A city cleaning operator wants an autonomous outdoor street sweeper for pavements, kerbsides, squares and park roads. Crews are short, and the litter comes back every day. The operator runs the machines itself and pays for their repairs. Worn and struck parts must therefore be replaceable in its own workshop with hand tools, and a dead machine must still roll away by hand or on a rope.

The sweeper works in rain and dust among pedestrians and parked cars. The waste must end up in the wheeled bins that the operator already owns, and a full bin must be left for collection without help. It charges unattended at existing docks. It is a middle-priced product: reliability comes before the lowest price, but no part may need tooling that this volume can't repay.

| Need | Target or limit |
|---|---|
| Yearly volume | 100 |
| Swept width with no strip missed | 1.6 m or more |
| Size for gates and transport | 2700 long, 1250 wide, 1950 mm high at most |
| Mass, empty | 486 kg at most, the load left on the transfer truck |
| Travel speed | 7 km/h |
| Gradient, fully loaded | 10° |
| Rounded humps | 50 mm |
| Shift on light litter | 6 h, from 48 V, at a mean of 1200 W or less |
| Litter | leaves, film, 5 mm stones, drinks cans 66 mm across |
| Bin | wheeled, 120 L, 865 mm high, rim 446 × 495 mm, 55 kg of waste |
| Water against dust | 45 L carried |
| Dock contacts | two, one above the other, 42 mm apart, their middle 1263 mm above the ground |
| Contact with people | stops before anything hard follows the first touch; openings near blades to ISO 13857 |

## Design

**What the street asks for**

Empty, my sum of the pieces is about 536 kg, an estimate. With 50 kg of water and 55 kg of waste, 641 kg climbs the slope. On 10° that pulls back with 641 × 9.81 × sin 10° = 1092 N. The other hard cases are a struck brush, a full bin hanging behind its guides, and a person at the nose.

**Layout**

1. *Three wheels.* Two driven wheels stand at the rear, and one steered wheel 1200 mm ahead. Four wheels on a stiff frame would rest on three wherever the road twists, and would need suspension. Three always stand.

2. *Sweep together, then suck at one point.* A suction slot across the 680 mm hood, 82 mm high for cans, needs 0.056 m² × 23 m/s = 1.28 m³/s. At 2000 Pa that is 2.6 kW of air power, twice the whole allowance. Instead, four disc brushes and two rollers in a V bring the litter to one 140 mm mouth. There 0.33 m³/s through a 136 mm bore gives 23 m/s; a 5 mm stone falls at 18.

3. *The operator's bin is the hopper.* A separate hopper would have to tip over an 865 mm rim. Here the bin stands under a rear overhang, and two arms lift it 140 mm by its rim against a foam seal.

4. *Folding outer brushes.* Fixed brushes 1.6 m wide can't pass a 1.25 m gate. Arms of 440 mm with 444 mm brushes fold to 1111 mm and open to 2000.

**Letting a brush hit a kerb**

5. Each outer arm turns on a 42CrMo4 spindle in two 6204 bearings. A 12.5 kg brush unit, taken wholly at the brush axis, gives 54 N m. That is about 72 MPa in the 20 mm spindle with its 9 mm bore, from the weight alone.

6. A ball-detent limiter lets go at 70 N m, or 70 / 0.44 = 160 N at the head, square to the arm; a blow along it still has to be worked out. Welded stops catch the arm at −3 and 83°, where the actuator can still follow and click it in again.

7. Parallelogram links keep each brush at its angle as it lifts. A 20 mm slot in the actuator's eye lets it ride over bumps unpowered. The roller hood hangs on the same links, and two gauge wheels carry it over humps.

**Do the main axes have enough?**

| Axis | Needs | Has |
|---|---|---|
| Rear wheel | 1092 × 0.178 / 2 = 97 N m on 10° | 72 rated, 180 peak |
| Steering, standing | 0.7 × 1960 N × 0.025 m = 34 N m (front load estimated) | 42 N m |
| Arm swing on a 10° cross slope, before bristle drag | 12.5 × 9.81 × sin 10° × 0.44 = 9 N m | 42 N m |
| Brush lift | 12.5 × 9.81 × 0.16 = 20 N m | 102 N m |
| Top cover, 17 kg estimated | 17 × 9.81 × 0.6 = 100 N m | 165 N m |
| Roller lift | 39 × 9.81 × 0.16 = 61 N m | 102 N m |
| Bin lift | (48 + 55) × 9.81 = 1010 N | 2000 N |

The wheels climb 10° on their peak rating, so long hills need pauses. Brush torque (8 N m) and roller torque (6.5 N m) rest on bristle drag, which must be tested.

The full bin weighs 64 kg and hangs 360 mm behind the guide rods: 64 × 9.81 × 0.36 = 226 N m. Over blocks 200 mm apart on two rods, each block takes 565 N from the bin, against a static rating of 2740 N.

**Frame and skin for a hundred a year**

8. The chassis is a 6 mm S235 deck on 40 × 60 × 2.5 tubes. With the whole loaded mass spread between the axles, each rail sees 641 × 9.81 × 1.2 / 8 / 2 = 472 N m, about 70 MPa beside a rivet-nut hole, before notch effect and bumps; fatigue there remains to be calculated. A welded frame of 30 × 30 × 2 tube carries dust box, electronics and panels.

9. Large panels are 4 mm ABS, vacuum-formed, routed and painted. Injection tools this size can't be repaid at 100 a year, and laid-up glass fibre costs hand work on every panel. Forming asks for draft and soft radii. Sensor pods are printed in PA12. The brush arms' small covers and hubs are needed in twos and fours and draw straight from small moulds, so they are moulded.

10. Sheet steel parts are laser-cut and bent, and shafts are turned. The hood is stainless, because it lives in wet grit.

**Power, water and cables**

11. A 48 V, 150 Ah battery lies low between the axles. On 90 % of it, 6480 Wh / 1060 W = 6.1 h, with the fan at full speed a tenth of the time.

12. The tank holds 50 L, and 45 of them are for spraying. Two 0.28 L/min nozzles spraying a quarter of the time would use 0.14 L/min and run out after 321 min, short of the shift. So they must spray 22 % of the time (the model still has a quarter) and use 0.123 L/min.

13. Cables drop from one gasketed, fan-cooled box, those for the chassis through grommets in the deck, with loops at arms, bin carriage and top cover. The 140 mm hose rises from the hood to the dust box.

14. Bought in: wheel and steering drives, brush and roller motors, actuators, fan, filter, battery, sensors, guides and brushes.

**Making**

- Laser, bend and saw the steel; weld the chassis upside down in a jig; powder-coat with threads and seats masked.
- Turn cartridges, spindles and kingpin; mill the key seats.
- Form and route the panels, then bond on their ribs and brackets.
- Mould, print or die-cut the small covers, pods and rubber.

**Assembly**

1. Front fork, arm pivots, side brushes, then the roller unit from below.
2. Bin guides, carriage and grips; rear drives and wheels.
3. Tank and pump; upper frame with dust box; fan, hose, filter and electronics; battery.
4. Rear panel, flanks, nose, top cover, rear roof.

**Service**

- Three screws from below free a worn disc brush, four a struck arm's brush unit, once its lift actuator is unpinned and swung clear of them, and its leads and hose are off.
- A roller drops out after one draw bolt, once the machine is jacked up and the skirt is off.
- The filter is a drawer behind four thumb screws.
- A side panel lifts off after three screws. With both and one skirt off, four more free the battery, which slides out sideways.
- A 24 V pack plugged in at the rear opens the wheel brakes of a dead machine. Its front wheel has no trail, so it doesn't turn to follow a rope by itself. So a drawbar comes with each machine: pinned into the 16 mm holes in the fork's legs, it steers the wheel. Whether the dead 50:1 gearbox lets the fork turn has to be tested, and if not, it needs a release.

**Check against the brief**

- Swept width: met. At 32° the arms give 1.6 m, with the brush discs overlapping by about 175 mm. The lane between the inner brushes, 176 mm or more, is left to the mouth and rollers behind them. Beyond about 55° (1.85 m) a strip is left for the next pass.
- Size: met, about 2440 × 1111 × 1740 mm stowed. The new edges may add up to 260 mm to the length and 139 to the width.
- Mass: **missed**, about 536 kg against 486. I kept the steel frame and the bin handler; thinner sheet is the first place to save. At least 50 kg, plus the weight of the new edges, must come out of the whole chassis, upper frame and grip arms, in thinner sheet or dearer aluminium, and their strength has to be worked out again.
- Speed: met, 8 km/h at 120 rpm.
- Gradient: met on peak torque for short climbs; the rated torque holds about 7°, before rolling drag. The operator has to name the longest climb, and the motors must bear its heat.
- Humps: clearance met with the tools raised, by only 5 mm at the inner brushes, which rise least, 55 mm. Climbing with a full load is to be tested. Square edges are a weak spot: I estimate 34 mm forwards when empty, less when full.
- Shift and power: 1060 W of 1200 is met on paper. The 6 h aren't shown: 6.1 h is too close on estimated loads and an ageing battery. To be tested, with a larger pack or less draw. Grit all the way draws 2100 W and lasts 3.1 h.
- Litter: the entry is 280 × 82 mm, so a lying can passes; 5 mm stones need full fan speed (60 % gives 14 m/s); pick-up to be tested.
- Bin: met on size (drawn round the 446 × 495 mm rim) and lifting force. Lowered 150 mm and opened 80 each, the arms leave it standing; to be tested.
- Water: met, 50 L. The level switch calls for a refill with 5 L left, after 45 / 0.123 = 366 min, just over the 6 h shift.
- Dock contacts: height and spacing met, strips 42 mm apart about a middle 1263 mm high; whether the dock still reaches them past the new rear edge has to be checked.
- Contact: **missed at the rear and flanks**, which have no safety edge and rely on cameras and rangers. Both need edges that stop the wheels as the front one does and lead everything hard, the bin's handle included; their depth, and how the rear one clears the dock and the standing bin, have to be worked out, and they add mass. At the front, the safety edge leads the nose by 18 mm. It trips in 4 mm, and I estimate 12 more to stop from 0.1 m/s. 16 of 18 mm is too close on an estimate: a measured stop must set the edge's depth. The brush heads reach further forward, and their edge rings stand only about 15 mm proud, 13 at the spray nozzle: too little for 4 + 12 = 16 mm. So near people the controller must let no brush head move faster than 0.05 m/s (the model has 0.1 for travel, and its arms swing the heads faster still), in turns and arm swings too, which at least halves the 12 mm: 4 + 6 = 10 mm, if the rings also trip in 4; to be tested. The fan's outlet grille has 11 mm slots 200 mm from the blades, 100 being the least: met. Its inlet lies open once the filter door is off: missed, and it needs a grille too.
- Rain and dust: not shown. The wheel and steering drives need an IP rating, the machine a spray test.
- Volume: the processes suit 100 a year, but whether the small moulds repay needs quotes. Price: not costed.

**Open points**

The model that follows has neither the rear and flank edges nor the fan's inlet grille nor the lower mass yet.

- All three hold up its release, and so do the tests of edge rings and steering gearbox.
- The drawbar, a loose tool, isn't drawn yet either; it has to be ready with the first machine.

design.py (build123d, millimetres) builds the pieces and their assembly, and ends with product, the parts list, where each made piece names the folder of its shop programs. Its other words: bodies: what moves as one, the first standing still; joins: how the copies of a body hold; joints: a tree, each at 0 in the pose drawn; stops: copies that meet at the end of a range; loops: pins that close a linkage; couples: gears, screws, belts and cables; rolls: how it runs on the floor; cables: drawn only; order: each copy with the way it comes from, and how far; show: about six seconds of the product at work; along: threaded on before the wire is fixed; slings: cloth or cord fast to two bodies; yearly: how many are made in a year; spec: the ratings, loads, sizes and flows of such a product; drives: what moves each axis; tools: tool points with their payload. Part 1 of 6:

FILE: design.py
"""Driverless street sweeper. It heads toward -x; the origin lies on the ground under the middle of the rear axle."""
import math
from bisect import bisect
from contextlib import contextmanager
from functools import cache
from itertools import accumulate

from build123d import *


# ---------------------------------------------------------------- skin
WALL = 4  # formed ABS panels
BOND = 0.15  # glue line behind curved panels
PAINT = 0.06  # under the heads of the screws on formed panels
SEAM = 4
SIDE_Y = 492
SKIRT_Z, SKIRT_TOP, SKIRT_X, SKIRT_SEAM = 120, 481, -308, 2
SPLIT_X = 86  # joint between the side panels and the rear quarters
TAIL_X = 622
LIDAR_X, MOUND_Z = -340, 1602
ARCH_R, FLARE_R, FLARE_H = 190, 228, 12
TYRE_R = 178
# Arches from the chin over the roof: seam x, z, crown x, z, half width, crown radius, shoulder radius, lean of the flank
CHIN = [(-1199, 230, -1416, 230, 446, 1100, 150, 11), (-1160, 447, -1416, 447, 446, 1100, 150, 11), (-1151, 495, -1391, 495, 441, 1100, 150, 11),
        (-1145, 537, -1390, 537, 441, 1100, 150, 11), (-1138, 572, -1404, 572, 446, 1100, 150, 11)]
HOOD = [(-1126, 640, -1425, 640, 446, 1100, 150, 11), (-1115, 700, -1418, 705, 446, 1100, 146, 11), (-1097, 795, -1385, 830, 446, 1100, 140, 12),
        (-1066, 940, -1329, 1022, 446, 1100, 125, 14), (-1033, 1085, -1269, 1203, 446, 1100, 110, 16), (-1002, 1202, -1218, 1326, 446, 1100, 95, 17),
        (-966, 1273, -1163, 1403, 446, 1100, 90, 18), (-915, 1310, -1078, 1456, 449, 1100, 85, 17), (-830, 1333, -932, 1500, 455, 1080, 80, 17),
        (-690, 1354, -745, 1533, 461, 1060, 72, 17), (-510, 1372, -529, 1554, 466, 1050, 68, 16), (-330, 1382, -335, 1560, 468, 1050, 65, 16),
        (-136, 1384, -136, 1554, 468, 1080, 65, 16), (86, 1381, 86, 1533, 468, 1200, 62, 16), (300, 1371, 300, 1502, 468, 1420, 58, 16),
        (500, 1354, 500, 1464, 468, 1720, 52, 16), (760, 1320, 760, 1406, 468, 2150, 44, 16)]
BROW = HOOD[6]  # the arch at which nose and roof part
NOSE_Z = 434
# Edge of the flat side (x, z), and where its bevel would reach BEVEL_Y
BEVEL_Y, CREASE_R = 430, 45
CREASE = [(-1105, 80), (-1019, 558), (-969, 808), (-919, 1019), (-887, 1127), (-851, 1191), (-780, 1230), (-601, 1270), (-315, 1302), (86, 1318), (400, 1304), (720, 1262)]
BEVEL = [(-1268, 80), (-1180, 570), (-1130, 835), (-1080, 1065), (-1047, 1190), (-1006, 1301), (-885, 1370), (-630, 1447), (-320, 1508), (86, 1480), (400, 1456), (720, 1415)]
BELT_Z, BELT_DEPTH = (480, 499, 535, 558), 6
SCREEN_FIELD = [(-410, 1550), (-371, 672, 75), (0, 652, 2500), (371, 672, 75), (410, 1550)]
SCREEN_LEAN, SCREEN_ENDS = 16, (214, 1024)
SCREEN_RIM = [[(-1302, 580), (-1205, 985), (-1100, 1258), (-1045, 1322), (-1025, 1380)], (-1025, 1500), (-1500, 1500), (-1500, 580)]  # (x, z)
ROOF_FIELD = [(-1400, -400), (-558, -378, 340), (-558, 378, 340), (-1400, 400)]
ROOF_DIP, SCREEN_DIP, FIELD_BEVEL = 7, 9, 56
FINE, COARSE = (17, 68), (42, 36)  # step between lofted arches, and steps across one
ROOF_END_X = 642
CHEEK_Y, CHEEK_DEPTH = 465, 19
CHEEK = [(232, 124), (270, 124), (328, 168), (328, 305), (302, 340), (302, 762), (626, 932), (634, 1160), (360, 1066), (232, 890)]
CHEEK_SLOTS = [((555, 1070), (380, 981)), ((558, 1037), (362, 937)), ((559, 1002), (346, 894)), ((562, 966), (326, 847))]
SONAR_Z, SIDE_SONAR_X, CORNER_SONAR_X, NOSE_SONAR_Y = 596, (-760, -15), -1205, 150
SIDE_EYE_X, SIDE_EAR_X = -625, {-1: -365, 1: -541}  # fisheye, and the microphone of each side
STEM_D, LEAD_D = 20, 8  # holes for the sensors' stems and for the lamps' leads
RAIN_Z, CAMERA_Z, POD_Z, FISHEYE_Z, NOSE_LIDAR_Z = 1247, 960, 852, 728, 510
SIDE_POD_AT, SIDE_POD_TURN = (-424, 838), 48
FRONT_POD, SIDE_POD, REAR_POD = (108, 84, 156, 46), (160, 78, 152, 54), (78, 102, 142, 46)  # length, narrow end, wide end, height
POD_SCREWS = [(-44, 4), (44, 4)]
POD_WALL = 2.5
STRIP_Z, SIGNAL_Z = (505, 529), (462, 487)
TAIL_Z, NOTCH_Y, NOTCH_Z = 918, 200, 1062
HATCH_AT, HATCH = (-250, 1186), (200, 130)
HATCH_SCREWS, HINGE_V, HINGE_DEPTH = [(-62, 46), (62, 46)], 80, 9
INLET_AT, INLET_D, INLET_FALL = (258, 1190), 104, 35
CHARGE_Z, REAR_POD_Z, REAR_EYE_Z, BRAKE_LAMP_Z = 1263, 1168, 1097, 1338
STOP_AT = [(-308, 1008), (308, 1008)]
STOP_BRACKET_T = 4
TAIL_SCREWS = [(-265, 1305), (265, 1305), (-120, 1085), (120, 1085)]
QUARTER_SCREWS, CHEEK_SCREW = [(222, 265), (222, 865), (515, 1298)], (272, 450)
PANEL_RIB, PANEL_RIB_X, PANEL_RIB_Z, SKIRT_BRACKET_X = (20, 20, 1.5), (-810, -520, -110), (570, 1190), (-780, -338)
PANEL_RIB_Y = SIDE_Y - WALL - PANEL_RIB[1]

# ---------------------------------------------------------------- frame
RAIL, RAIL_Y, RAIL_X = (40, 60, 2.5), 410, (-1140, 240)
FRAME_Z, DECK_T = 410, 6
DECK_Z = FRAME_Z + RAIL[1] + DECK_T
CROSS_X = (-1010, -655, -300, 15)
STUB_Y, STUB_X = 120, -1360
BULKHEAD_X, REAR_BULKHEAD_X, BULKHEAD_T, BIN_EYE_Z = -1000, 92, 1.5, 340
BAY_ANGLES, BAY_ANGLE_SCREWS = [(-290, 198), (290, 198)], [(0, -10), (0, 10)]
TUBE = (30, 30, 2)
POST_X = (-900, -20, 200)
FOOT_T = 6
WAIST_Z, LID_Z, TOP_Z = 900, 1015, 1290  # undersides of the upper frame's rails
LID_BEAM_X, SHELF_X = (75, 520), -640
TAIL_END_X = TAIL_X - WALL
# The safety edge's face leads nose and rangers by 18 or more: it trips in 4, and the sweeper stops in 12 from its creep of 0.1 m/s
PROW = [(-1250, -454), (-1335, -418), (-1392, -345), (-1423, -250), (-1444, -130), (-1448, 0), (-1444, 130), (-1423, 250), (-1392, 345), (-1335, 418), (-1250, 454)]
EDGE_DEPTH, EDGE_H, EDGE_FOOT = 45, 22, 10
BUMPER_Z, BUMPER_T, TOWING_EYE = 420, 6, (-1368, 190)
BUMPER_ROOT_X, BUMPER_STAY_Y = -1270, 375

# ---------------------------------------------------------------- wheels
TRACK, TYRE_W = 898, 72
HANGER_Y, HANGER_T = 400, 10
DRIVE_PCD, WHEEL_PCD, COVER_PCD = 148, 100, 215
DRIVE_RATIO = 25
WHEELBASE, FRONT_R, FRONT_W = 1200, 113, 70
CROWN_D, CROWN_Z = 256, (288, 331)
LEG, LEG_Y = (100, 50, 196), 73
KING_Z, KING_PCD, STEER_PCD, STEER_PILOT = 353, 88, 152, 80
KING_THREAD, KING_RELIEF = (35, 1.5, 13), (32.6, 3)  # diameter, pitch and length; diameter and width
BALL_RACE, TAPER_RACE = (20, 47, 14, 28.6), (40, 68, 19, 52)  # bearings 6204 and 32008: bore, outside, width, inner ring

# ---------------------------------------------------------------- brushes: (u, z) along an arm from its upright pivot
ARM_X, ARM_Y, ARM_REACH = -1110, 345, 440
ARM_LEAST, ARM_OUT, ARM_MOST = -1.5, 45, 80  # 1110 wide stowed, 2000 at the most; outer and inner brush overlap up to 55 degrees, 1850 wide
ARM_STOPS, STOP_R, STOP_W, STOP_T = (-3, 83), (72, 96), 24, 12  # a struck arm ends on these, where the actuator can still follow to click it in
INNER_Y, INNER_TILT = 310, 6  # the inner brushes stand on their leading edge
BRUSH_D, BRUSH_H, HUB_D, HUB_H, GUARD_D, HEAD_EDGE_D = 444, 106, 180, 40, 196, 236
CHANNEL_T, CHANNEL_W = 4, 100
CARRIER_Z, HEAD_Z = 395, 160
ROOT_PINS, LINK_RUN, LINK_DROP, LINK_T = [(190, 290), (190, 240)], 150, 55, 20
HEAD_PINS = [(u + LINK_RUN, z - LINK_DROP) for u, z in ROOT_PINS]
HORN, LIFT_EYE, LIFT_V = (18, 68), (-194, 70), -11  # from the upper link's pivot, and along it
LIFT_RANGE, INNER_RANGE = (-8, 29), (-8, 20)  # 20 down for bristle wear; raised, the middle of each brush is about 80 above the road
FLOAT, FLOAT_W = 20, 14  # slot in the rod's eye of each lift: a brush or the hood hangs at its outer end, and rides up 45 over a hump
PIN_D, EYE_W, EYE_PLAY, SEAT_T = 10, 19.6, 0.2, 4
EYE_OFFSET = EYE_W / 2 + EYE_PLAY
EYE_RISE = SEAT_T + EYE_OFFSET
SPINDLE_PCD, CARTRIDGE_PCD, MOTOR_PCD, BRUSH_PCD = 54, 80, 60, 100
SPINDLE_DROP, HUB_SEAT = DECK_Z - CARRIER_Z, (18, 38)
SPINDLE_KEY, KING_KEY = (10, 6, 3.5, 22, 32), (12.5, 8, 4, 504, 536)  # key seats to DIN 6885: shaft radius, width, depth, centres of the ends
LEVER_R, LEVER_Z, LEVER_PCD, SWING_EYE = 68, (50, 60), 54, (-1054, 90)  # from stop to stop takes 93 of the actuator's 100
LEVER_TURN = ARM_OUT - sum(ARM_STOPS) / 2
TRIP_Y, TRIP_SCREWS = ARM_Y - 61, [(-16, 0), (16, 0)]  # the switch that tells of a struck arm
SMALL, MEDIUM, LARGE = (155 + FLOAT, 50), (205, 100), (305, 175)  # linear actuators: closed length and stroke
SIDE_MOTOR = 37  # from an actuator's rod to its motor

# ---------------------------------------------------------------- rollers and waste path
ROLLER_R, ROLLER_SPAN, ROLLER_V = 115, (76, 296), 15
ROLLER_X, HOOD_X, HOOD_Y, HOOD_Z, HOOD_T = -640, (-770, -435), 340, (42, 242), 2
BAFFLE_X, FLAP_T, STRIP_T, STRIP_HOLES, CLAMP_Z = (-865, -370), 5, 3, (-225, -105, 105, 225), 54
ROAD_GAP = 4  # under the rubber flaps
# Two gauge wheels lift the hood over humps and keep the rubber off the road. As the bristles wear, wheels, flaps and mouth skirt are set up by as much as WEAR
GAUGE_X, GAUGE_D, GAUGE_GAP, GAUGE_LEG, GAUGE_SCREWS, WEAR = -820, 80, 2, (24, 10), [(0, 46), (0, 76)], 15
GAUGE_Z = GAUGE_GAP + GAUGE_D / 2
PLATE_T, PLATE_FRONT = 6, 55
ROLLER_Y = HOOD_Y + PLATE_FRONT * math.sin(math.radians(ROLLER_V)) + PLATE_T * math.cos(math.radians(ROLLER_V))
BELT_TO, BELT_PITCH, PULLEY_TEETH, BELT_T = (251, 60), 5, (80, 20), 2  # HTD 5M, 775 long
PULLEY_D = [teeth * BELT_PITCH / math.pi for teeth in PULLEY_TEETH]
BELT_RISE = math.degrees(math.atan2(BELT_TO[1], BELT_TO[0]))
MOTOR_BOLT_D = 70
BELT_GUARD_X, BELT_GUARD_SCREWS = 102, [(-70, 101), (70, 101)]
# One driven link above, two free ones below: the line through their pivots stays 35 degrees or more off the links
HOOD_PIVOTS = [(-775, 0, 350), (-940, -150, 190), (-940, 150, 190)]
HOOD_RIB = (24, 4, 60)  # height on the roof, height at the rear wall, length of the taper
ENTRY, FINGER_T, FINGER_W = (280, 82), 2, 32  # the litter's way in through the front flap
DUCT_X, DUCT_D, DUCT_Z = -520, 140, 1130
# The fan's 0.33 m3/s at 2000 Pa makes 23 m/s both in the mouth's window and in the duct; a 5 mm stone falls at 18
MOUTH_Z, MOUTH_SLANT, MOUTH_WINDOW, MOUTH_BAND = 74, 13, 160, (80, 116)
HOSE_BITE = 0.6  # how far a clip presses rubber onto its spigot
BOX_X, BOX_Y, BOX_TOP, BOX_T, FILTER_Z, FAN_Z = (110, 500), 220, 1410, 2, 1225, 1298
BOX_MID = sum(BOX_X) / 2

# ---------------------------------------------------------------- bin and its handler
BIN_H, BIN_LIFT, GRIP_OPEN, GRIP_UNDER = 865, 140, 80, 10  # lowered, the arms pass 10 under the standing bin's rim
BIN_FOOT, BIN_MOUTH, BIN_RIM = (183, 535, 160), (100, 565, 208), (85, 580, 223)  # front x, rear x, half width
GUIDE_Y, GUIDE_D = 292, 30
CARRIAGE_X, CARRIAGE_T, CARRIAGE_Z, CARRIAGE = 10, 8, 805, (880, 330)
GRIP_RAIL_Z, GRIP_RAIL_HOLES, GRIP_RIB_Z = (-100, 100), range(-390, 391, 60), (-140, 140)
SLIDE_X, SLIDE_T, SLIDE_Y = 46, 10, 266
GRIP_Y, GRIP_Z, GRIP_END_X, GRIP_EYES = 211, (620, 975), 515, (22, 237)
POST_H, LUG_H, LUG_T = 38, 30, 8
# The lift stops where its potentiometer was taught that the bin seals, with 15 of stroke left; 10 are left at the bottom
LIFT_X, LIFT_EYE_Z = CARRIAGE_X - LUG_H, (DECK_Z + LUG_H, DECK_Z + LUG_H + sum(LARGE) - 15)
CLEAT, CLEAT_SCREWS = (50, 46, 6), [(-12, 40), (12, 40)]  # leg, length and wall of the angles that make a clevis for each eye
CLEVIS_W = 2 * (EYE_OFFSET + CLEAT[2])

# ---------------------------------------------------------------- top cover, supply and water
COVER_PIVOT, COVER_KNEE, COVER_OPEN = (200, 1425), (58, 1304), 45
COVER_EYE = (127, 997)  # shut, the actuator has 10 of stroke left; its hand crank socket looks down into the open bay
RIB_Y, RIB_T, REST_H = 373, 8, 20
BOW_X, TAIL_BOW_X = (-800, -80), (300, 540)
BATTERY_X, BATTERY = -738, (270, 640, 300)
BATTERY_FEET = [(-110, -335), (-110, 335), (110, -335), (110, 335)]
BATTERY_PLUGS, BATTERY_PLUG_H = [(-100, -180), (-100, -130), (-100, -80)], 10
TANK_X, TANK, TANK_WALL, STRAP_X = -268, (310, 660, 276), 5, (-80, 80)
PUMP_AT = (-520, 190)
TRAY_X, TRAY_Y, TRAY_T, TRAY_H, MOUNT_H = (-1070, -615), 370, 3, 130, 20
TRAY_Z = WAIST_Z + TUBE[1] + MOUNT_H
BOARD, BOARD_T, BOARD_AT = (170, 220), 1.6, (-972, 220)
BOARD_HOLES = [(0, 74), *((u, v) for u in (-79, 79) for v in (-104, -27, 27, 104))]
ACTUATOR_PLUGS = [(70, 18 * k) for k in range(-5, 6)]
LOAD_PLUGS = [(-74, 18 * k) for k in range(-5, 6)]
MOTOR_RAIL_PLUG, BRAKE_RAIL_PLUG, TRIP_PLUGS = (0, 92), (-30, -63), [(-34, 34), (-20, 34)]

PITCH = {3: 0.5, 4: 0.7, 5: 0.8, 6: 1, 8: 1.25, 10: 1.5, 12: 1.75}
CLEAR = {3: 3.4, 4: 4.5, 5: 5.5, 6: 6.6, 8: 9, 10: 11, 12: 13.5}
PILOT = 3.3  # for tapping screws 4.2
RIVET_NUT = {4: (6.1, 9), 5: (7.1, 10), 6: (9.1, 13)}  # hole and length
STANDOFF = {3: (4.2, 10), 5: (7.1, 8)}  # hole and length
BALL_FIT, TAPER_FIT = (0.01, 0.02), (0.02, 0.04)  # interference on the shaft and in the housing (k5, N7; m6, P7); each ring also has its shoulder
BUSH_PRESS = 0.06


# ---------------------------------------------------------------- features
def plane(axis, at):
    """The sketch plane across an axis. Points on it are (y, z) across X, (x, z) across Y and (x, y) across Z."""
    return {"X": Plane.YZ.offset(at), "Y": Plane.XZ.offset(-at), "Z": Plane.XY.offset(at)}[axis]


def outline(corners):
    """A sketch through corners (u, v) or (u, v, radius); a list among them is a spline."""
    runs = [c if isinstance(c, list) else [c[:2]] for c in corners]
    with BuildSketch(mode=Mode.PRIVATE) as sketch:
        with BuildLine():
            for run, following in zip(runs, runs[1:] + runs[:1]):
                if len(run) > 1:
                    Spline(*run)
                Line(run[-1], following[0])
        make_face()
        for u, v, radius in (c for c in corners if isinstance(c, tuple) and len(c) == 3):
            fillet(sketch.vertices().sort_by_distance((u, v, 0))[0], radius)
    return sketch.sketch


def rect(u0, u1, v0, v1, radius=0):
    return [(u, v, radius) if radius else (u, v) for u, v in ((u0, v0), (u1, v0), (u1, v1), (u0, v1))]


def slot(a, b, width):
    with BuildSketch(mode=Mode.PRIVATE) as sketch:
        with Locations(((a[0] + b[0]) / 2, (a[1] + b[1]) / 2)):
            SlotCenterToCenter(math.dist(a, b), width, rotation=math.degrees(math.atan2(b[1] - a[1], b[0] - a[0])))
    return sketch.sketch


def circles(centres, diameter):
    with BuildSketch(mode=Mode.PRIVATE) as sketch:
        with Locations(*centres):
            Circle(diameter / 2)
    return sketch.sketch


def pad(axis, start, end, shape, mode=Mode.ADD):
    """Extrudes a sketch, or an outline's corners, along an axis."""
    sketch = outline(shape) if isinstance(shape, list) else shape
    return extrude(plane(axis, min(start, end)) * sketch, abs(end - start), dir=getattr(Axis, axis).direction, mode=mode)


def pocket(axis, start, end, shape):
    pad(axis, start, end, shape, Mode.SUBTRACT)


def trim(axis, shape, reach=2000):
    pad(axis, -reach, reach, shape, Mode.INTERSECT)


def boss(axis, start, end, diameter, centres=((0, 0),)):
    pad(axis, start, end, circles(centres, diameter))


def holes(axis, start, end, diameter, centres=((0, 0),)):
    pocket(axis, start, end, circles(centres, diameter))


def turned(corners, mode=Mode.ADD, at=(0, 0)):
    """Revolves an outline of (radius, z) about an upright axis."""
    revolve(Pos(*at) * (Plane.XZ * outline(corners)), Axis((*at, 0), (0, 0, 1)), mode=mode)


def blend(axis, sections, mode=Mode.ADD, ruled=True):
    """Lofts through (place on the axis, corners)."""
    loft([(plane(axis, at) * outline(corners)).face() for at, corners in sections], ruled=ruled, mode=mode)


def ring(diameter, count, start=0):
    return [(diameter / 2 * math.cos(a), diameter / 2 * math.sin(a)) for a in (math.radians(start + 360 * k / count) for k in range(count))]


def grid(us, vs):
    return [(u, v) for u in us for v in vs]


def beside(points, gap):
    """A row of points moved to its left."""
    ways = [Vector(*points[min(k + 1, len(points) - 1)]) - Vector(*points[max(k - 1, 0)]) for k in range(len(points))]
    return [(u - gap * w.Y / w.length, v + gap * w.X / w.length) for (u, v), w in zip(points, ways)]


def inset_corners(corners, gap, closed=True):
    """The corners of straight lines moved to their left."""
    points, moved = [Vector(*c[:2]) for c in corners], []
    for k, point in enumerate(points):
        before, after = (point - points[k - 1]).normalized(), (points[(k + 1) % len(points)] - point).normalized()
        before, after = (after if k == 0 and not closed else before), (before if k == len(points) - 1 and not closed else after)
        shift = Vector(-before.Y - after.Y, before.X + after.X) * (gap / (1 + before.dot(after)))
        moved.append((point.X + shift.X, point.Y + shift.Y, before.cross(after).Z))
    return moved


def folded(axis, start, end, path, thickness, radius=None):
    """Bent sheet: the metal lies left of the path, and radius is the inside of each bend."""
    radius, far = radius or thickness, inset_corners(path, thickness, closed=False)
    near = [(*p, radius + thickness * (turn > 0)) for p, (_, _, turn) in zip(path[1:-1], far[1:-1])]
    pad(axis, start, end, [path[0], *near, path[-1], far[-1][:2], *((u, v, radius + thickness * (turn < 0)) for u, v, turn in far[-2:0:-1]), far[0][:2]])


def tapped(axis, mouth, depth, size, centres=((0, 0),)):
    """Blind threads; the drill goes three pitches further."""
    holes(axis, mouth, mouth + depth, size, centres)
    holes(axis, mouth, mouth + depth + math.copysign(3 * PITCH[size], depth), round(size - PITCH[size] + 0.01, 1), centres)


def centred(width, height, radius=0, at=(0, 0)):
    return rect(at[0] - width / 2, at[0] + width / 2, at[1] - height / 2, at[1] + height / 2, radius)


def shifted(points, du, dv=0):
    return [(u + du, v + dv) for u, v in points]


def both(points):
    """Points and their images across the first axis."""
    return [*points, *((u, -v, *rest) for u, v, *rest in reversed(points))]


def at(x, y, z, way=(0, 0, 1), across=None):
    """A place whose z points along way, and whose x points along across."""
    return Location(Plane((x, y, z), across or ((0, 1, 0) if abs(Vector(way).X) > 0.99 else (1, 0, 0)), way))


UP, DOWN, AHEAD, BEHIND, RIGHT, LEFT = (0, 0, 1), (0, 0, -1), (-1, 0, 0), (1, 0, 0), (0, 1, 0), (0, -1, 0)
SIDES = {"left": -1, "right": 1}


# ---------------------------------------------------------------- skin: the bodies that the panels are cut from
def arch(row, count):
    """Points across the hood at even steps: two flanks, two shoulders and a crown."""
    seam_x, seam_z, crown_x, crown_z, half, crown, shoulder, lean = row
    up, lean = Vector(crown_x - seam_x, 0, crown_z - seam_z), math.radians(lean)
    way = lambda angle: Vector(math.cos(angle), math.sin(angle))
    flank, middle = way(lean + math.pi / 2), Vector(0, up.length - crown)
    start = Vector(half, 0) - way(lean) * shoulder - middle
    rise = math.sqrt(start.dot(flank) ** 2 - start.length ** 2 + (crown - shoulder) ** 2) - start.dot(flank)
    centre = start + flank * rise
    turn = math.atan2(centre.Y, centre.X)
    ends = list(accumulate((rise + 45, shoulder * (turn - lean), crown * (math.pi / 2 - turn))))
    right = [middle + (centre + way(lean) * shoulder + flank * (s - ends[0]) if s < ends[0] else centre + way(lean + (s - ends[0]) / shoulder) * shoulder if s < ends[1]
                       else way(turn + (s - ends[1]) / crown) * crown) for s in (2 * ends[2] * k / count for k in range(count // 2 + 1))]
    return [Vector(seam_x, side * p.X, seam_z) + up.normalized() * p.Y for side, points in ((1, right), (-1, right[-2::-1])) for p in points]


@cache
def arches(first, last, step, across):
    """Arches at even steps along the crown, on smooth curves through the rows."""
    rows = CHIN + HOOD
    run = [0, *accumulate(math.dist(a[2:4], b[2:4]) for a, b in zip(rows, rows[1:]))]
    gaps = [b - a for a, b in zip(run, run[1:])]
    rates = [[(v - u) / h for u, v in zip(a, b)] for a, b, h in zip(rows, rows[1:], gaps)]
    slopes = [rates[0], *([math.copysign(min(abs(p * h + q * g) / (g + h), 3 * abs(p), 3 * abs(q)), p) if p * q > 0 else 0 for p, q in zip(a, b)]
                          for a, b, g, h in zip(rates, rates[1:], gaps, gaps[1:])), rates[-1]]
    start, end = run[rows.index(first)], run[rows.index(last)]
    count, net = round((end - start) / step), []
    for s in (start + (end - start) * i / count for i in range(count + 1)):
        k = min(bisect(run, s), len(gaps)) - 1
        t, h = (s - run[k]) / gaps[k], gaps[k]
        net.append(arch([(1 + 2 * t) * (1 - t) ** 2 * a + t * (1 - t) ** 2 * h * p + t * t * (3 - 2 * t) * b + t * t * (t - 1) * h * q for a, b, p, q in zip(rows[k], rows[k + 1], slopes[k], slopes[k + 1])], across))
    return net


def moved_in(net, depth):
    """The arches, each point moved in its arch's plane to lie depth(point) under the skin."""
    rows = []
    for i, points in enumerate(net):
        across, moved = (points[-1] - points[0]).cross(points[len(points) // 2] - points[0]), []
        for j, point in enumerate(points):
            along = points[min(j + 1, len(points) - 1)] - points[max(j - 1, 0)]
            inward = along.cross(across).normalized()
            normal = along.cross(net[min(i + 1, len(net) - 1)][j] - net[max(i - 1, 0)][j]).normalized()
            moved.append(point + inward * (depth(point) / abs(inward.dot(normal))))
        rows.append(moved)
    return rows


def sunk(net, field, view, dip):
    """Sinks a convex field into the skin, with a soft bevel. view names the axes of its outline."""
    rim = [(p.X, p.Y) for p in outline(field).wire().positions([k / 160 for k in range(161)])]
    sides = [(a, (a[1] - b[1]) / math.dist(a, b), (b[0] - a[0]) / math.dist(a, b)) for a, b in zip(rim, rim[1:])]

    def depth(point):
        u, v = (getattr(point, axis) for axis in view)
        gaps = [(u - a[0]) * du + (v - a[1]) * dv for a, du, dv in sides]
        t = min(max(min(gaps), -max(gaps), 0) / FIELD_BEVEL, 1)
        return dip * t ** 3 * (10 - 15 * t + 6 * t * t)
    return moved_in(net, depth)


def hood(net, inset):
    """Lofts the arches, moved inward square to the skin."""
    with BuildPart(mode=Mode.PRIVATE) as body:
        loft([Face(Wire([Edge.make_spline(row, parameters=list(range(len(row)))), Edge.make_line(row[-1], row[0])])) for row in moved_in(net, lambda point: inset)])
    return body.part


@cache
def nose_body(inset):
    return hood(arches(CHIN[0], HOOD[7], *FINE), inset)


@cache
def roof_loft(inset):
    return hood(arches(HOOD[12], HOOD[-1], *COARSE), inset)


SEAM_LINE = [(-1182, 330), (-1154, 480), *(row[:2] for row in HOOD)]
BROW_WAY = Vector(BROW[2] - BROW[0], 0, BROW[3] - BROW[1]).normalized()
BROW_PLANE = Plane((BROW[0], 0, BROW[1]), BROW_WAY, Vector(0, 1, 0).cross(BROW_WAY))


def above_seam():
    return [beside(SEAM_LINE, SEAM / 2), (760, 1800), (-1600, 1800), (-1600, 330)]


def brow_side(way, gap=SEAM / 2):
    """All that lies over (1) or under (-1) the seam between nose and roof."""
    return [(p.X, p.Z) for p in (BROW_PLANE.from_local_coords((u, 0, way * w)) for u, w in rect(-1800, 400, gap, 1400))]


def creases(body):
    """The edges at which two faces meet at a slight angle."""
    sides = {}
    for face in body.faces():
        for edge in face.edges():
            sides.setdefault(edge, []).append(face.normal_at(edge @ 0.5))
    return [edge for edge, normals in sides.items() if 8 < normals[0].get_angle(normals[-1]) < 50]


@cache
def roof_body(inset):
    """The top cover with its sunk field and the mound of the lidar."""
    with BuildPart(mode=Mode.PRIVATE) as body:
        add(hood(sunk(arches(HOOD[5], HOOD[14], *FINE), ROOF_FIELD, "XY", ROOF_DIP), inset))
        foot, rim, top = (p[:2] for p in inset_corners([(185, 1510), (113, MOUND_Z), (0, MOUND_Z)], inset, closed=False))
        turned([(0, foot[1]), foot, (*rim, 24 - inset), top], at=(LIDAR_X, 0))
        fillet(body.faces().filter_by(GeomType.CONE).edges().filter_by(GeomType.BSPLINE), 80 + inset)
    return body.part


@cache
def screen_body(inset):
    """The dark front panel: a rim behind the nose's window, a bevel and a sunk field."""
    return hood(sunk(arches(CHIN[0], HOOD[7], *FINE), SCREEN_FIELD, "YZ", SCREEN_DIP), WALL + BOND + inset)


@cache
def side_body():
    """The right flank: a flat with a bevel to the hood, a taper to the tail, the belt groove and the wheel flare."""
    outer, floor = SIDE_Y + BELT_DEPTH, SIDE_Y - BELT_DEPTH
    groove = [(outer, 2 * BELT_Z[0] - BELT_Z[1]), (floor, BELT_Z[1], CREASE_R), (floor, BELT_Z[2], CREASE_R), (outer, 2 * BELT_Z[3] - BELT_Z[2])]
    with BuildPart(mode=Mode.PRIVATE) as body:
        blend("Y", [(BEVEL_Y, [BEVEL, (720, 80)]), (SIDE_Y, [CREASE, (720, 80)])])
        pocket("Z", 0, 1600, [[(230, SIDE_Y + 1), (480, SIDE_Y - 8), (730, SIDE_Y - 26)], (730, 520), (230, 520)])
        fillet(creases(body.part), 70)
        with BuildLine() as belt:
            FilletPolyline((400, SIDE_Y), (-1027, SIDE_Y), (-1230, SIDE_Y - 77), radius=70)
        sweep((plane("X", 400) * outline(groove)).face(), belt.wire(), mode=Mode.SUBTRACT)
        with Locations(Location((0, SIDE_Y - 2, TYRE_R), (-90, 0, 0))):
            Cone(FLARE_R + 8, ARCH_R - 10, FLARE_H + 4, align=(Align.CENTER, Align.CENTER, Align.MIN))
        trim("Y", [(-1400, 90), (300, 90), (300, 800), (710, 1000), (710, 1600), (-1400, 1600)])
        fillet(creases(body.part), CREASE_R)
    return body.part


def on_skin(body, start, way, out=0.0):
    """The place where a line from start first meets a body: z points out of the skin, y up."""
    point, normal = min(body.find_intersection_points(Axis(start, way)), key=lambda hit: (hit[0] - Vector(start)).length)
    normal = normal if normal.dot(Vector(way)) < 0 else -normal
    return Location(Plane(point + normal * out, Vector(UP).cross(normal), normal))


def on_side(side, x, z, y=SIDE_Y):
    return at(x, side * y, z, (0, side, 0), (-side, 0, 0))


def on_tail(y, z, out=0):
    return at(TAIL_X + out, y, z, BEHIND)


@cache
def on_screen(z):
    return on_skin(screen_body(0), (-2000, 0, z), BEHIND, BOND / 2)


@cache
def nose_sonars():
    return [on_skin(nose_body(0), *line, BOND) for s in SIDES.values() for line in (((-2000, s * NOSE_SONAR_Y, SONAR_Z + 6), BEHIND), ((CORNER_SONAR_X, s * 900, SONAR_Z + 6), (0, -s, 0)))]


@cache
def antenna_place():
    return on_skin(roof_loft(0), (585, -385, 2000), DOWN, BOND)


def side_pod_place(side):
    return on_side(side, *SIDE_POD_AT) * Rot(0, 0, side * SIDE_POD_TURN)


def pierce(places, diameter):
    """Holes square to the skin."""
    add([place * Solid.make_cylinder(diameter / 2, 18, Plane.XY.offset(-12)) for place in places], mode=Mode.SUBTRACT)


def flank_outline(corners):
    with BuildSketch(mode=Mode.PRIVATE) as sketch:
        add(outline([beside(SEAM_LINE, -SEAM / 2), (760, SKIRT_Z), (-1182, SKIRT_Z)]))
        add(outline(corners), mode=Mode.INTERSECT)
        add(slot((0, 0), (0, TYRE_R), 2 * ARCH_R), mode=Mode.SUBTRACT)
    return sketch.sketch


SIDE_CUT = [(SPLIT_X - SEAM / 2, 1500), (-1250, 1500), (-1250, SKIRT_TOP + SKIRT_SEAM), (SKIRT_X + SKIRT_SEAM, SKIRT_TOP + SKIRT_SEAM, 6), (SKIRT_X + SKIRT_SEAM, 100), (SPLIT_X - SEAM / 2, 100)]
SKIRT_CUT = [(SKIRT_X, SKIRT_TOP, 4), (-1250, SKIRT_TOP), (-1250, 420), (-1066, 403, 60), (-850, SKIRT_Z, 80), (SKIRT_X, SKIRT_Z)]
QUARTER_CUT = [(SPLIT_X + SEAM / 2, 100), (256, 100), (256, 875, 30), (372, 1040, 40), (630, 1135), (648, 1500), (SPLIT_X + SEAM / 2, 1500)]
NOSE_LEADS = [(s * 170, z) for s in (-1, 1) for z in (sum(STRIP_Z) / 2, SIGNAL_Z[1] - 7)]
SIDE_LEAD = (-870, sum(STRIP_Z) / 2)
NOSE_LIDAR_ARCH = [(y, NOSE_LIDAR_Z + z, radius) for z, y, radius in both([(-58, 35, 6), (35, 35, 34)])]


# ---------------------------------------------------------------- skin: panels
@cache
def side_skin():
    """What both side panels have in common."""
    with BuildPart(mode=Mode.PRIVATE) as panel:
        add(side_body())
        trim("Y", flank_outline(SIDE_CUT))
        add(Pos(0, -WALL, 0) * side_body(), mode=Mode.SUBTRACT)
        pierce([side_pod_place(1), *(on_side(1, x, SONAR_Z) for x in (*SIDE_SONAR_X, SIDE_EYE_X))], STEM_D)
        pierce([side_pod_place(1) * Pos(*p) for p in POD_SCREWS], CLEAR[4])
        pierce([on_side(1, *SIDE_LEAD, SIDE_Y - BELT_DEPTH)], LEAD_D)
    return panel.part


def side_panel(ear_x):
    with BuildPart() as panel:
        add(side_skin())
        pierce([on_side(1, ear_x, SONAR_Z)], STEM_D)
    return panel.part


def mirrored(piece):
    with BuildPart() as image:
        add(piece)
        mirror(about=Plane.XZ, mode=Mode.REPLACE)
    return image.part


def make_right_side_panel():
    return side_panel(SIDE_EAR_X[1])


def make_left_side_panel():
    return mirrored(side_panel(SIDE_EAR_X[-1]))


@cache
def make_right_skirt():
    """It comes off on its own, for the roller's drive and the baffle."""
    with BuildPart() as panel:
        add(side_body())
        trim("Y", flank_outline(SKIRT_CUT))
        add(Pos(0, -WALL, 0) * side_body(), mode=Mode.SUBTRACT)
    return panel.part


def make_left_skirt():
    return mirrored(make_right_skirt())


def cheek_screw(side):
    return at(CHEEK_SCREW[0], side * CHEEK_Y, CHEEK_SCREW[1], (0, side, 0))


@cache
def quarter_screws(side):
    places = [on_skin(side_body(), (x, 900, z), LEFT) for x, z in QUARTER_SCREWS]
    normals = [Plane(place).z_dir for place in places]
    return [at(p.position.X, side * p.position.Y, p.position.Z, (n.X, side * n.Y, 0), (n.Y, -side * n.X, 0)) for p, n in zip(places, normals)]


@cache
def make_right_quarter_panel():
    with BuildPart() as panel:
        add(side_body())
        trim("Y", flank_outline(QUARTER_CUT))
        add(Pos(0, -WALL, 0) * side_body(), mode=Mode.SUBTRACT)
        pierce(quarter_screws(1), CLEAR[5])
    return panel.part


def make_left_quarter_panel():
    return mirrored(make_right_quarter_panel())


def hood_outline(*limits):
    with BuildSketch(mode=Mode.PRIVATE) as sketch:
        add(outline(above_seam()))
        for corners in limits:
            add(outline(corners), mode=Mode.INTERSECT)
    return sketch.sketch


LIDAR_SCREWS = ring(84, 4, 45)


def make_roof_cover():
    with BuildPart() as roof:
        add(roof_body(0))
        trim("Y", hood_outline(brow_side(1), rect(-1400, SPLIT_X - SEAM, 1000, 1700)))
        add(roof_body(WALL), mode=Mode.SUBTRACT)
        holes("Z", MOUND_Z - 6, MOUND_Z, STEM_D, [(LIDAR_X, 0)])
        holes("Z", MOUND_Z - 6, MOUND_Z, CLEAR[5], shifted(LIDAR_SCREWS, LIDAR_X))
    return roof.part


def make_rear_roof():
    with BuildPart() as roof:
        add(roof_loft(0))
        trim("Y", hood_outline(rect(SPLIT_X + SEAM, ROOF_END_X, 1000, 1700)))
        add(roof_loft(WALL), mode=Mode.SUBTRACT)
        pierce([antenna_place()], STEM_D)
    return roof.part


def make_nose():
    with BuildPart() as nose:
        add(nose_body(0))
        trim("Y", hood_outline(brow_side(-1), rect(-1500, 0, NOSE_Z, 1600)))
        add(nose_body(WALL), mode=Mode.SUBTRACT)
        pocket("X", -1500, -900, SCREEN_FIELD)
        pocket("X", -1450, -1350, NOSE_LIDAR_ARCH)
        holes("X", -1450, -1300, LEAD_D, NOSE_LEADS)
        pierce(nose_sonars(), STEM_D)
    return nose.part


def make_front_panel():
    with BuildPart() as panel:
        add(screen_body(0))
        trim("Y", SCREEN_RIM)
        trim("Y", Rot(0, 0, -SCREEN_LEAN) * outline(rect(-1700, -1200, *SCREEN_ENDS)))
        add(screen_body(WALL), mode=Mode.SUBTRACT)
        pierce([on_screen(z) for z in (RAIN_Z, CAMERA_Z, POD_Z, FISHEYE_Z)], STEM_D)
    return panel.part


@cache
def make_right_roof_seal():
    """It lies on the side panel's edge, and the top cover squeezes it."""
    with BuildPart() as seal:
        add(Pos(0, -1, 0) * side_body())
        trim("Y", [beside(SEAM_LINE, -SEAM / 2), beside(SEAM_LINE, SEAM / 2 + 0.8)[::-1]])
        trim("Y", rect(BROW[0], SPLIT_X - SEAM, 1000, 1700))
        add(Pos(0, -12, 0) * side_body(), mode=Mode.SUBTRACT)
    return seal.part


def make_left_roof_seal():
    return mirrored(make_right_roof_seal())


def make_brow_seal():
    with BuildPart() as seal:
        add(screen_body(-3))
        trim("Y", [(p.X, p.Z) for p in (BROW_PLANE.from_local_coords((u, 0, w)) for u, w in rect(8, 400, -SEAM / 2, SEAM / 2 + 0.8))])
        add(screen_body(0), mode=Mode.SUBTRACT)
    return seal.part


def cheek_body(inset, depth=CHEEK_DEPTH):
    """A shallow tray with 10 degrees of draft and a round edge."""
    def rim(y):
        gap = (y - CHEEK_Y + CHEEK_DEPTH) * math.tan(math.radians(10)) + inset / math.cos(math.radians(10))
        return y, [(u, v, 20 - math.copysign(1, turn) * gap) for u, v, turn in inset_corners(CHEEK, gap)]
    with BuildPart(mode=Mode.PRIVATE) as body:
        blend("Y", [rim(CHEEK_Y - depth), rim(CHEEK_Y - inset)])
        fillet(body.faces().sort_by(Axis.Y)[-1].edges(), 10 - inset)
    return body.part


@cache
def make_right_cheek():
    with BuildPart() as cheek:
        add(cheek_body(0))
        add(cheek_body(WALL, CHEEK_DEPTH + 2), mode=Mode.SUBTRACT)
        for ends in CHEEK_SLOTS:
            pocket("Y", CHEEK_Y - 6, CHEEK_Y, slot(*ends, 13))
        holes("Y", CHEEK_Y - WALL, CHEEK_Y, CLEAR[5], [CHEEK_SCREW])
    return cheek.part


def make_left_cheek():
    return mirrored(make_right_cheek())


def tail_body(inset, end=TAIL_X + 16):
    """The rear panel's sunk field, whose frame slopes out at 45 degrees."""
    def rim(x):
        gap = TAIL_X + 16 - x + inset * math.sqrt(2)
        corners = inset_corners([(-428, 850), (428, 850), (458, 1380), (0, 1437), (-458, 1380)], gap)
        return x, [(u, v, radius - gap) for (u, v, _), radius in zip(corners, (40, 40, 70, 1900, 70))]
    with BuildPart(mode=Mode.PRIVATE) as body:
        blend("X", [rim(TAIL_END_X + inset), rim(end)])
        fillet(creases(body.part), 24 - inset)
    return body.part


TAIL_NOTCH = rect(-NOTCH_Y, NOTCH_Y, 800, NOTCH_Z, 22)
HATCH_OPENING = centred(HATCH[0] - 16, HATCH[1] - 16, 6, HATCH_AT)
REAR_EYES = [(-50, REAR_EYE_Z), (0, REAR_EYE_Z)]
TAIL_LAMPS, BAND_Z = [(-302, 936), (302, 936)], 968
CHARGE_WELL = (206, 76)
CHARGE_OPENING = centred(*CHARGE_WELL, 6, (0, CHARGE_Z))


def make_rear_panel():
    with BuildPart() as panel:
        add(tail_body(0))
        trim("X", rect(-500, 500, TAIL_Z, 1500))
        add(tail_body(WALL, TAIL_X + 18), mode=Mode.SUBTRACT)
        through = (TAIL_END_X, TAIL_X)
        pocket("X", *through, TAIL_NOTCH)
        pocket("X", *through, HATCH_OPENING)
        pocket("X", *through, CHARGE_OPENING)
        holes("X", *through, INLET_D, [INLET_AT])
        holes("X", *through, 22.5, STOP_AT)  # IEC 60947-5-1, 22 mm
        holes("X", *through, STEM_D, [*REAR_EYES, (0, REAR_POD_Z)])
        holes("X", *through, LEAD_D, [(0, BRAKE_LAMP_Z), *TAIL_LAMPS])
        holes("X", *through, CLEAR[5], TAIL_SCREWS)
        holes("X", *through, CLEAR[4], shifted(POD_SCREWS, 0, REAR_POD_Z))
    return panel.part


# ---------------------------------------------------------------- skin: pods, lamps and sensors
POD_FACE = 24  # how far the camera's face leans back, in degrees


def pod_body(size, inset, below):
    length, narrow, wide, height = size
    lean = math.tan(math.radians(POD_FACE))
    with BuildPart(mode=Mode.PRIVATE) as body:
        base = [(-wide / 2, -length / 2), (wide / 2, -length / 2), (narrow / 2, length / 2), (-narrow / 2, length / 2)]
        blend("Z", [(z, [(u, v, 14 - inset) for u, v, _ in inset_corners(base, z * lean + inset / math.cos(math.radians(POD_FACE)))]) for z in (-below, height)])
        ridge = [(-length, -20), (length, -20), (length, 5), (length / 2, 5), (height * lean + 12 - length / 2, height - 1), (-length, height - 1)]
        trim("X", [(u, v, 20 - inset) if k == 4 else (u, v) for k, (u, v, _) in enumerate(inset_corners(ridge, inset))], 200)
    return body.part


def pod_eye(size):
    """The camera's place behind the window of a pod."""
    return Pos(0, 23 * math.tan(math.radians(POD_FACE)) - size[0] / 2, 23) * Rot(90 - POD_FACE, 0, 0) * Pos(0, 0, -POD_WALL)


def pod(size, below=0):
    with BuildPart() as shell:
        add(pod_body(size, 0, below))
        add(pod_body(size, POD_WALL, below + 1), mode=Mode.SUBTRACT)
        extrude(pod_eye(size) * outline(centred(56, 13, 4)), POD_WALL + 1, both=True, mode=Mode.SUBTRACT)
        if not below:
            with BuildPart():
                boss("Z", 0, size[3], 11, POD_SCREWS)
                add(pod_body(size, 1, 0), mode=Mode.INTERSECT)
            holes("Z", 0, 12, PILOT, POD_SCREWS)
    return shell.part


def make_side_pod():
    return pod(SIDE_POD)


def make_rear_pod():
    return pod(REAR_POD)


def make_front_pod():
    with BuildPart() as shell:
        add(pod(FRONT_POD, below=6))
        add(on_screen(POD_Z).inverse() * nose_body(WALL + SCREEN_DIP), mode=Mode.SUBTRACT)
    return shell.part


def make_depth_camera():
    with BuildPart() as camera:
        pad("Z", -13, 0, centred(64, 19, 4))
        boss("Z", 0, 2, 9, [(-20, 0), (0, 0), (20, 0)])
    return camera.part


def make_ultrasonic_unit():
    with BuildPart() as unit:
        pad("Z", 0, 7, slot((0, -13), (0, 13), 36))
        fillet(unit.faces().sort_by(Axis.Z)[-1].edges(), 3)
        holes("Z", 5.5, 7, 17, [(0, -13), (0, 13)])
        boss("Z", -22, 0, STEM_D - 0.6)
    return unit.part


def button_sensor(diameter, rim, lens, rise):
    """A round bezel with a domed lens, on a stem."""
    with BuildPart() as sensor:
        turned([(0, -22), (STEM_D / 2 - 0.3, -22), (STEM_D / 2 - 0.3, 0), (diameter / 2, 0), (diameter / 2, rim, rim / 2), (lens / 2, rim), (lens / 2, rim + rise, rise * 0.9), (0, rim + rise)])
    return sensor.part


def make_fisheye_camera():
    return button_sensor(32, 4, 24, 9)


def make_monocular_camera():
    return button_sensor(26, 3, 14, 2)


def make_microphone():
    return button_sensor(30, 2, 22, 1)


def make_rain_sensor():
    return button_sensor(60, 4, 36, 8)


def make_antenna():
    with BuildPart() as antenna:
        turned([(0, -16), (STEM_D / 2 - 0.3, -16), (STEM_D / 2 - 0.3, 0), (30, 0), (28, 14, 6), (16, 26, 6), (26, 44, 10), (24, 82, 18), (0, 82)])
    return antenna.part


def nose_lamp(y0, z, tape=BOND):
    """A flexible light strip as it lies round the nose's right corner."""
    with BuildPart() as lamp:
        pad("X", -1450, -1150, slot((y0, sum(z) / 2), (500, sum(z) / 2), z[1] - z[0]))
        trim("Y", slot((-1500, sum(z) / 2), (-1222, sum(z) / 2), z[1] - z[0] + 2))
        add(nose_body(-3), mode=Mode.INTERSECT)
        add(nose_body(-tape), mode=Mode.SUBTRACT)
    return lamp.part


@cache
def make_right_light_strip():
    return nose_lamp(98, STRIP_Z)


def make_left_light_strip():
    return mirrored(make_right_light_strip())


@cache
def make_right_turn_signal():
    return nose_lamp(110, SIGNAL_Z, 0.22)


def make_left_turn_signal():
    return mirrored(make_right_turn_signal())


@cache
def make_right_side_light():
    with BuildPart() as lamp:
        pad("Y", 435, 500, slot((-1118, SIDE_LEAD[1]), (-860, SIDE_LEAD[1]), STRIP_Z[1] - STRIP_Z[0]))
        add(Pos(0, 4, 0) * side_body(), mode=Mode.INTERSECT)
        add(Pos(-0.7, BOND / 2, 0) * side_body(), mode=Mode.SUBTRACT)
    return lamp.part


def make_left_side_light():
    return mirrored(make_right_side_light())


def bar_lamp(length):
    with BuildPart() as lamp:
        pad("Z", 0, 6, slot((8 - length / 2, 0), (length / 2 - 8, 0), 16))
        fillet(lamp.faces().sort_by(Axis.Z)[-1].edges(), 3)
    return lamp.part


def make_brake_lamp():
    return bar_lamp(336)


def make_tail_lamp():
    return bar_lamp(168)


def make_lamp_band():
    """The raised band along the foot of each of the rear panel's wings."""
    with BuildPart() as band:
        y, z = TAIL_LAMPS[1]
        pad("Z", 0, WALL, rect(NOTCH_Y - y, y - NOTCH_Y, TAIL_Z - z, BAND_Z - z, 3))
        holes("Z", 0, WALL, LEAD_D)
    return band.part


def make_safety_edge():
    """Its grooved foot is pushed over the bumper plate."""
    with BuildPart() as edge:
        pad("Z", BUMPER_Z - EDGE_H / 2, BUMPER_Z + EDGE_H / 2, [PROW, beside(PROW, -EDGE_DEPTH)[::-1]])
        fillet(edge.edges().sort_by(SortBy.LENGTH)[-2:], 8)
        pocket("Z", BUMPER_Z - BUMPER_T / 2, BUMPER_Z + BUMPER_T / 2, [beside(PROW, EDGE_FOOT - EDGE_DEPTH), (-1200, 400), (-1200, -400)])
    return edge.part


def make_nose_lidar():
    with BuildPart() as lidar:
        pad("Z", 0, 42, centred(65, 65, 6))
        turned([(0, 42), (33, 42), (33, 62), (29, 62), (29, 88, 25), (0, 88)])
        holes("Z", 0, 10, 5, [(-22, 12), (22, 12)])
    return lidar.part


NOSE_LIDAR_X = -1334


def make_lidar_angle():
    with BuildPart() as angle:
        pad("Y", -35, 35, [(0, 0), (60, 0), (60, 6), (6, 6), (6, 60), (0, 60)])
        holes("X", 0, 6, CLEAR[5], grid((-22, 22), [NOSE_LIDAR_Z + 12 - DECK_Z]))
        holes("Z", 0, 6, CLEAR[6], grid([36], (-20, 20)))
    return angle.part


def make_roof_lidar():
    with BuildPart() as lidar:
        turned([(0, 0), (51.5, 0), (51.5, 14), (50, 15), (50, 58), (51.5, 59), (51.5, 80, 3), (0, 80)])
        holes("Z", 0, 10, 5, LIDAR_SCREWS)
    return lidar.part


PEDESTAL_H, RING_H = 34, 18


def make_lidar_pedestal():
    with BuildPart() as pedestal:
        turned([(20, 0), (61, 0), (62, 1), (62, RING_H), (79, RING_H), (77, 28), (66, 30), (64, PEDESTAL_H), (20, PEDESTAL_H)])
        holes("X", -65, 0, 7, [(0, RING_H / 2)])
        holes("Z", 0, PEDESTAL_H, CLEAR[5], LIDAR_SCREWS)
    return pedestal.part

def make_status_ring():
    with BuildPart() as lamp:
        turned([(62.2, 0), (92, 0), (92, 4), (86, 6), (82, RING_H), (62.2, RING_H)])
    return lamp.part


def make_lidar_cap():
    with BuildPart() as cap:
        turned([(0, 29), (45, 29), (45.3, 8), (47.1, 8), (47.4, 29), (66.8, 29, 13), (82.5, 12.8, 13), (83, 0), (86, 0), (85.5, 14, 16), (68, 32, 16), (0, 32)])
    return cap.part


# ---------------------------------------------------------------- rear panel fittings
STRIP_SCREWS, STRIP_V, CONTACT_T, CONTACT_BACK = (-50, 0, 50), (-21, 21), 6, 12
PALM_T, BARREL_U, SUNK_HEAD = 1.5, 10, 11.2


def make_charging_plate():
    with BuildPart() as plate:
        pad("Z", 0, 2, centred(222, 92, 8))
        pad("Z", 2, 5, centred(222, 10))
        for u in STRIP_SCREWS[::2]:
            pad("Z", 2, 5.5, centred(10, 18, 3, (u, 0)))
        pad("Z", 0.5 - WALL, 0, centred(CHARGE_WELL[0] - 1, CHARGE_WELL[1] - 1, 6))
        pad("Z", -CONTACT_BACK, 0, centred(120, 53, 4))
        for v in STRIP_V:
            pocket("Z", 0, 2, centred(135, 23, 4.5, (0, v)))
            pocket("Z", -CONTACT_BACK, 0, centred(26, 15, 4, (3, v)))  # the cable lug bears on the copper here
        holes("Z", -CONTACT_BACK, 0, CLEAR[5], grid(STRIP_SCREWS[::2], STRIP_V))
    return plate.part


def make_charging_strip():
    with BuildPart() as strip:
        pad("Z", 0, CONTACT_T, centred(134, 22, 4))
        for u in STRIP_SCREWS:
            turned([(0, 0), (CLEAR[5] / 2, 0), (CLEAR[5] / 2, CONTACT_T - (SUNK_HEAD - CLEAR[5]) / 2), (SUNK_HEAD / 2, CONTACT_T), (0, CONTACT_T)], Mode.SUBTRACT, (u, 0))  # ISO 10642
    return strip.part


def make_cable_lug():
    with BuildPart() as lug:
        pad("Z", -PALM_T, 0, slot((0, 0), (BARREL_U, 0), 10))
        boss("Z", -16, -PALM_T, 8, [(BARREL_U, 0)])
        holes("Z", -PALM_T, 0, 5.3)
    return lug.part


INLET_SLOPE = math.tan(math.radians(INLET_FALL))
INLET_TAIL, INLET_TAIL_L = Pos(0, -60 * INLET_SLOPE - 33, -60) * Rot(180 - INLET_FALL, 0, 0), 28


def make_water_inlet():
    """Its neck falls away behind the panel to a tail at its lowest line, 30 under the lip."""
    def disc(z, diameter):
        return (plane("Z", z) * circles([(0, z * INLET_SLOPE)], diameter)).face()
    with BuildPart() as inlet:
        turned([(0, 3), (62, 3, 2), (62, 0), (0, 0)])
        for mouth, neck, tail, mode in ((0, INLET_D - 6, 25, Mode.ADD), (3, INLET_D - 12, FILLER_BORE, Mode.SUBTRACT)):
            loft([disc(mouth, neck), disc(-38, neck), (INLET_TAIL * Rot(180, 0, 0) * circles([(0, 0)], tail)).face()], ruled=True, mode=mode)
            extrude(INLET_TAIL * circles([(0, 0)], tail), INLET_TAIL_L, mode=mode)
        with BuildPart():
            loft([disc(-25, INLET_D - 9), disc(-27, INLET_D - 9)])
            holes("Z", -27, -25, 6, shifted([(0, 0), *ring(27, 6), *ring(54, 12), *ring(80, 18, 10)], 0, -26 * INLET_SLOPE))
    return inlet.part


CONTROL_DEPTH, BOX_EARS, BOSS_H = 46, [(-119, 0), (119, 0)], 10
HATCH_Z, HATCH_OPEN = (0.5, 3.5), 100
LOCK_AT, CAM_Z, CAM_T = (0, -42), -20.5, 2.5
CONTROLS = {"Charge socket": [(-42, 18)], "Rotary switch": [(16, 34)], "Network port": [(58, 34)], "Service port": [(16, 0)], "Serial port": [(58, 0)],
            "Release socket": [(12, -35)], "Push button": [(42, -35), (72, -35)], "Display": [(-48, -36)]}


def make_control_box():
    with BuildPart() as box:
        pad("Z", -3, 0, centred(HATCH[0] + 14, HATCH[1] + 14, 10))
        pad("Z", -CONTROL_DEPTH - 3, -3, centred(HATCH[0] - 10, HATCH[1] - 10, 9))
        pad("Z", -BOSS_H - 4, -BOSS_H, [(u, v, 8) for u, v in both([(-128, 10), (-90, 45), (90, 45), (128, 10)])])
        holes("Z", -BOSS_H - 4, -BOSS_H, CLEAR[4], BOX_EARS)
        pocket("Z", -CONTROL_DEPTH, 0, centred(HATCH[0] - 16, HATCH[1] - 16, 6))
        for u, _ in HATCH_SCREWS:
            pocket("Y", 50, HINGE_V, rect(u - 7, u + 7, -36, -2))
        keeper = WALL + HATCH_Z[1] + CAM_Z + 0.5
        pocket("Y", -HINGE_V, -50, rect(-12, 24, keeper - 5, keeper))
        holes("Z", -CONTROL_DEPTH - 3, -CONTROL_DEPTH, 22.5, [p for places in CONTROLS.values() for p in places])
    return box.part


def make_panel_boss():
    with BuildPart() as disc:
        boss("Z", 0, BOSS_H, 20)
        holes("Z", 0, BOSS_H, PILOT)
    return disc.part


def panel_stem():
    boss("Z", -20, 0, 22)


def screw_heads(z, diameter, centres):
    boss("Z", z, z + 2, diameter, centres)
    for centre in centres:
        pocket("Z", z + 0.6, z + 2, shifted(ring(diameter / 2, 6), *centre))


def make_panel_nut():
    with BuildPart() as nut:
        boss("Z", 0, 6, 28)
        holes("Z", 0, 6, 22)
    return nut.part


def make_charge_socket():
    with BuildPart() as socket:
        pad("Z", 0, 4, centred(68, 68, 8))
        turned([(0, 4), (29, 4), (29, 22, 4), (12, 22), (12, 21), (0, 21)])
        pad("Z", 4, 18, rect(-15, 15, 20, 36, 4))
        pad("Z", 14, 18, rect(-10, 10, -32, -20, 3))
        for r in (16, 21):
            turned(rect(r, r + 1, 21.4, 22), Mode.SUBTRACT)
        screw_heads(4, 7, grid((-26, 26), (-26, 26)))
        panel_stem()
    return socket.part


def make_rotary_switch():
    with BuildPart() as switch:
        turned([(0, 0), (15, 0), (15, 9, 2), (0, 9)])
        pad("Z", 9, 22, slot((-7, -10), (7, 10), 7))
        panel_stem()
    return switch.part


def make_service_port():
    with BuildPart() as port:
        boss("Z", 0, 3, 30)
        pad("Z", 3, 16, ring(27, 12))
        boss("Z", 16, 18, 7)
        with BuildPart(mode=Mode.PRIVATE) as strap:
            folded("Y", -3, 3, [(12, 1), (23, 1), (23, 17.5), (0, 17.5)], 1, 3)
        add(strap.part, rotation=(0, 0, 228))
        panel_stem()
    return port.part


def make_network_port():
    with BuildPart() as port:
        pad("Z", 0, 3, centred(35, 29, 3))
        turned([(0, 3), (12, 3), (12, 15, 1.5), (0, 15)])
        pad("Z", 12, 14, slot((0, 0), (11, 0), 11))
        folded("Y", -3, 3, [(-10, 13), (-21, 13), (-21, 1), (-16, 1)], 1, 3)
        with Locations((0, 0, 15)), PolarLocations(10, 4, 45):
            Box(6, 2.5, 1.6, mode=Mode.SUBTRACT)
        screw_heads(3, 5, [(-12.5, -9.5), (12.5, 9.5)])
        panel_stem()
    return port.part


def make_release_socket():
    """It takes the 5.5 x 2.5 barrel plug (IEC 60130-10) of the 24 V 2 A pack that opens the wheel brakes."""
    with BuildPart() as jack:
        turned([(0, 0), (12.5, 0), (12.5, 1), (8, 1), (8, 3, 1), (5, 3), (5, 2), (0, 2)])
        panel_stem()
        turned(rect(1.25, 2.9, -8, 2), Mode.SUBTRACT)
    return jack.part


def make_serial_port():
    with BuildPart() as port:
        ears = [(-11, -9), (11, 9)]
        boss("Z", 0, 2, 25)
        pad("Z", 0, 2, slot(*ears, 7))
        screw_heads(2, 5.5, ears)
        pad("Z", 2, 8, [(-7.5, -4, 2), (7.5, -4, 2), (9, 4, 2), (-9, 4, 2)])  # DE-9
        holes("Z", 3, 8, 1.2, [(1.4 * k, 1.4 - 2.8 * (k % 2)) for k in range(-4, 5)])
        panel_stem()
    return port.part


BUTTON_TRAVEL = 2


def make_push_button():
    with BuildPart() as button:
        turned([(0, 0), (12.5, 0), (12.5, 1), (10, 3), (0, 3)])
        panel_stem()
        holes("Z", -2, 3, 15.2)
        holes("Z", -4 - BUTTON_TRAVEL, -2, 18.2)
    return button.part


def make_button_cap():
    with BuildPart() as cap:
        turned([(0, -4), (9, -4), (9, -2), (7.5, -2), (7.5, 3.5, 1), (0, 3.5)])
    return cap.part


def make_display():
    with BuildPart() as display:
        pad("Z", 0, 8, centred(52, 29, 3))
        pocket("Z", 6, 8, centred(40, 18))
        panel_stem()
    return display.part


def make_stop_button():
    with BuildPart() as button:
        turned([(0, 0), (14, 0), (14, 3), (9, 3), (9, 8), (14.5, 8), (14.5, 16, 5), (0, 16)])
        panel_stem()
    return button.part


def make_hatch():
    with BuildPart() as hatch:
        pad("Z", 0, HATCH_Z[1] - HATCH_Z[0], centred(*HATCH, 8))
        holes("Z", 0, HATCH_Z[1], 22.5, [LOCK_AT])
        holes("Z", 0, HATCH_Z[1], CLEAR[4], HATCH_SCREWS)
    return hatch.part


def make_hatch_lock():
    with BuildPart() as lock:
        turned([(0, 0), (16, 0), (14, 5), (0, 5)])
        panel_stem()
        holes("Z", -20, 5, 12.1)
        holes("Z", -3.1, 0.1, 17)
    return lock.part


def make_lock_knob():
    with BuildPart() as knob:
        turned([(0, CAM_Z), (6, CAM_Z), (6, -3), (8, -3), (8, 0), (6, 0), (6, 18), (22, 18), (22, 27, 4), (0, 27)])
        pad("Z", CAM_Z - 2, CAM_Z, centred(8, 8))
        holes("Z", CAM_Z - 2, CAM_Z + 10, 5)
    return knob.part


def make_lock_cam():
    with BuildPart() as cam:
        pad("Z", -CAM_T, 0, rect(-9, 9, -24, 9, 8))
        pocket("Z", -CAM_T, 0, centred(8.3, 8.3))
    return cam.part
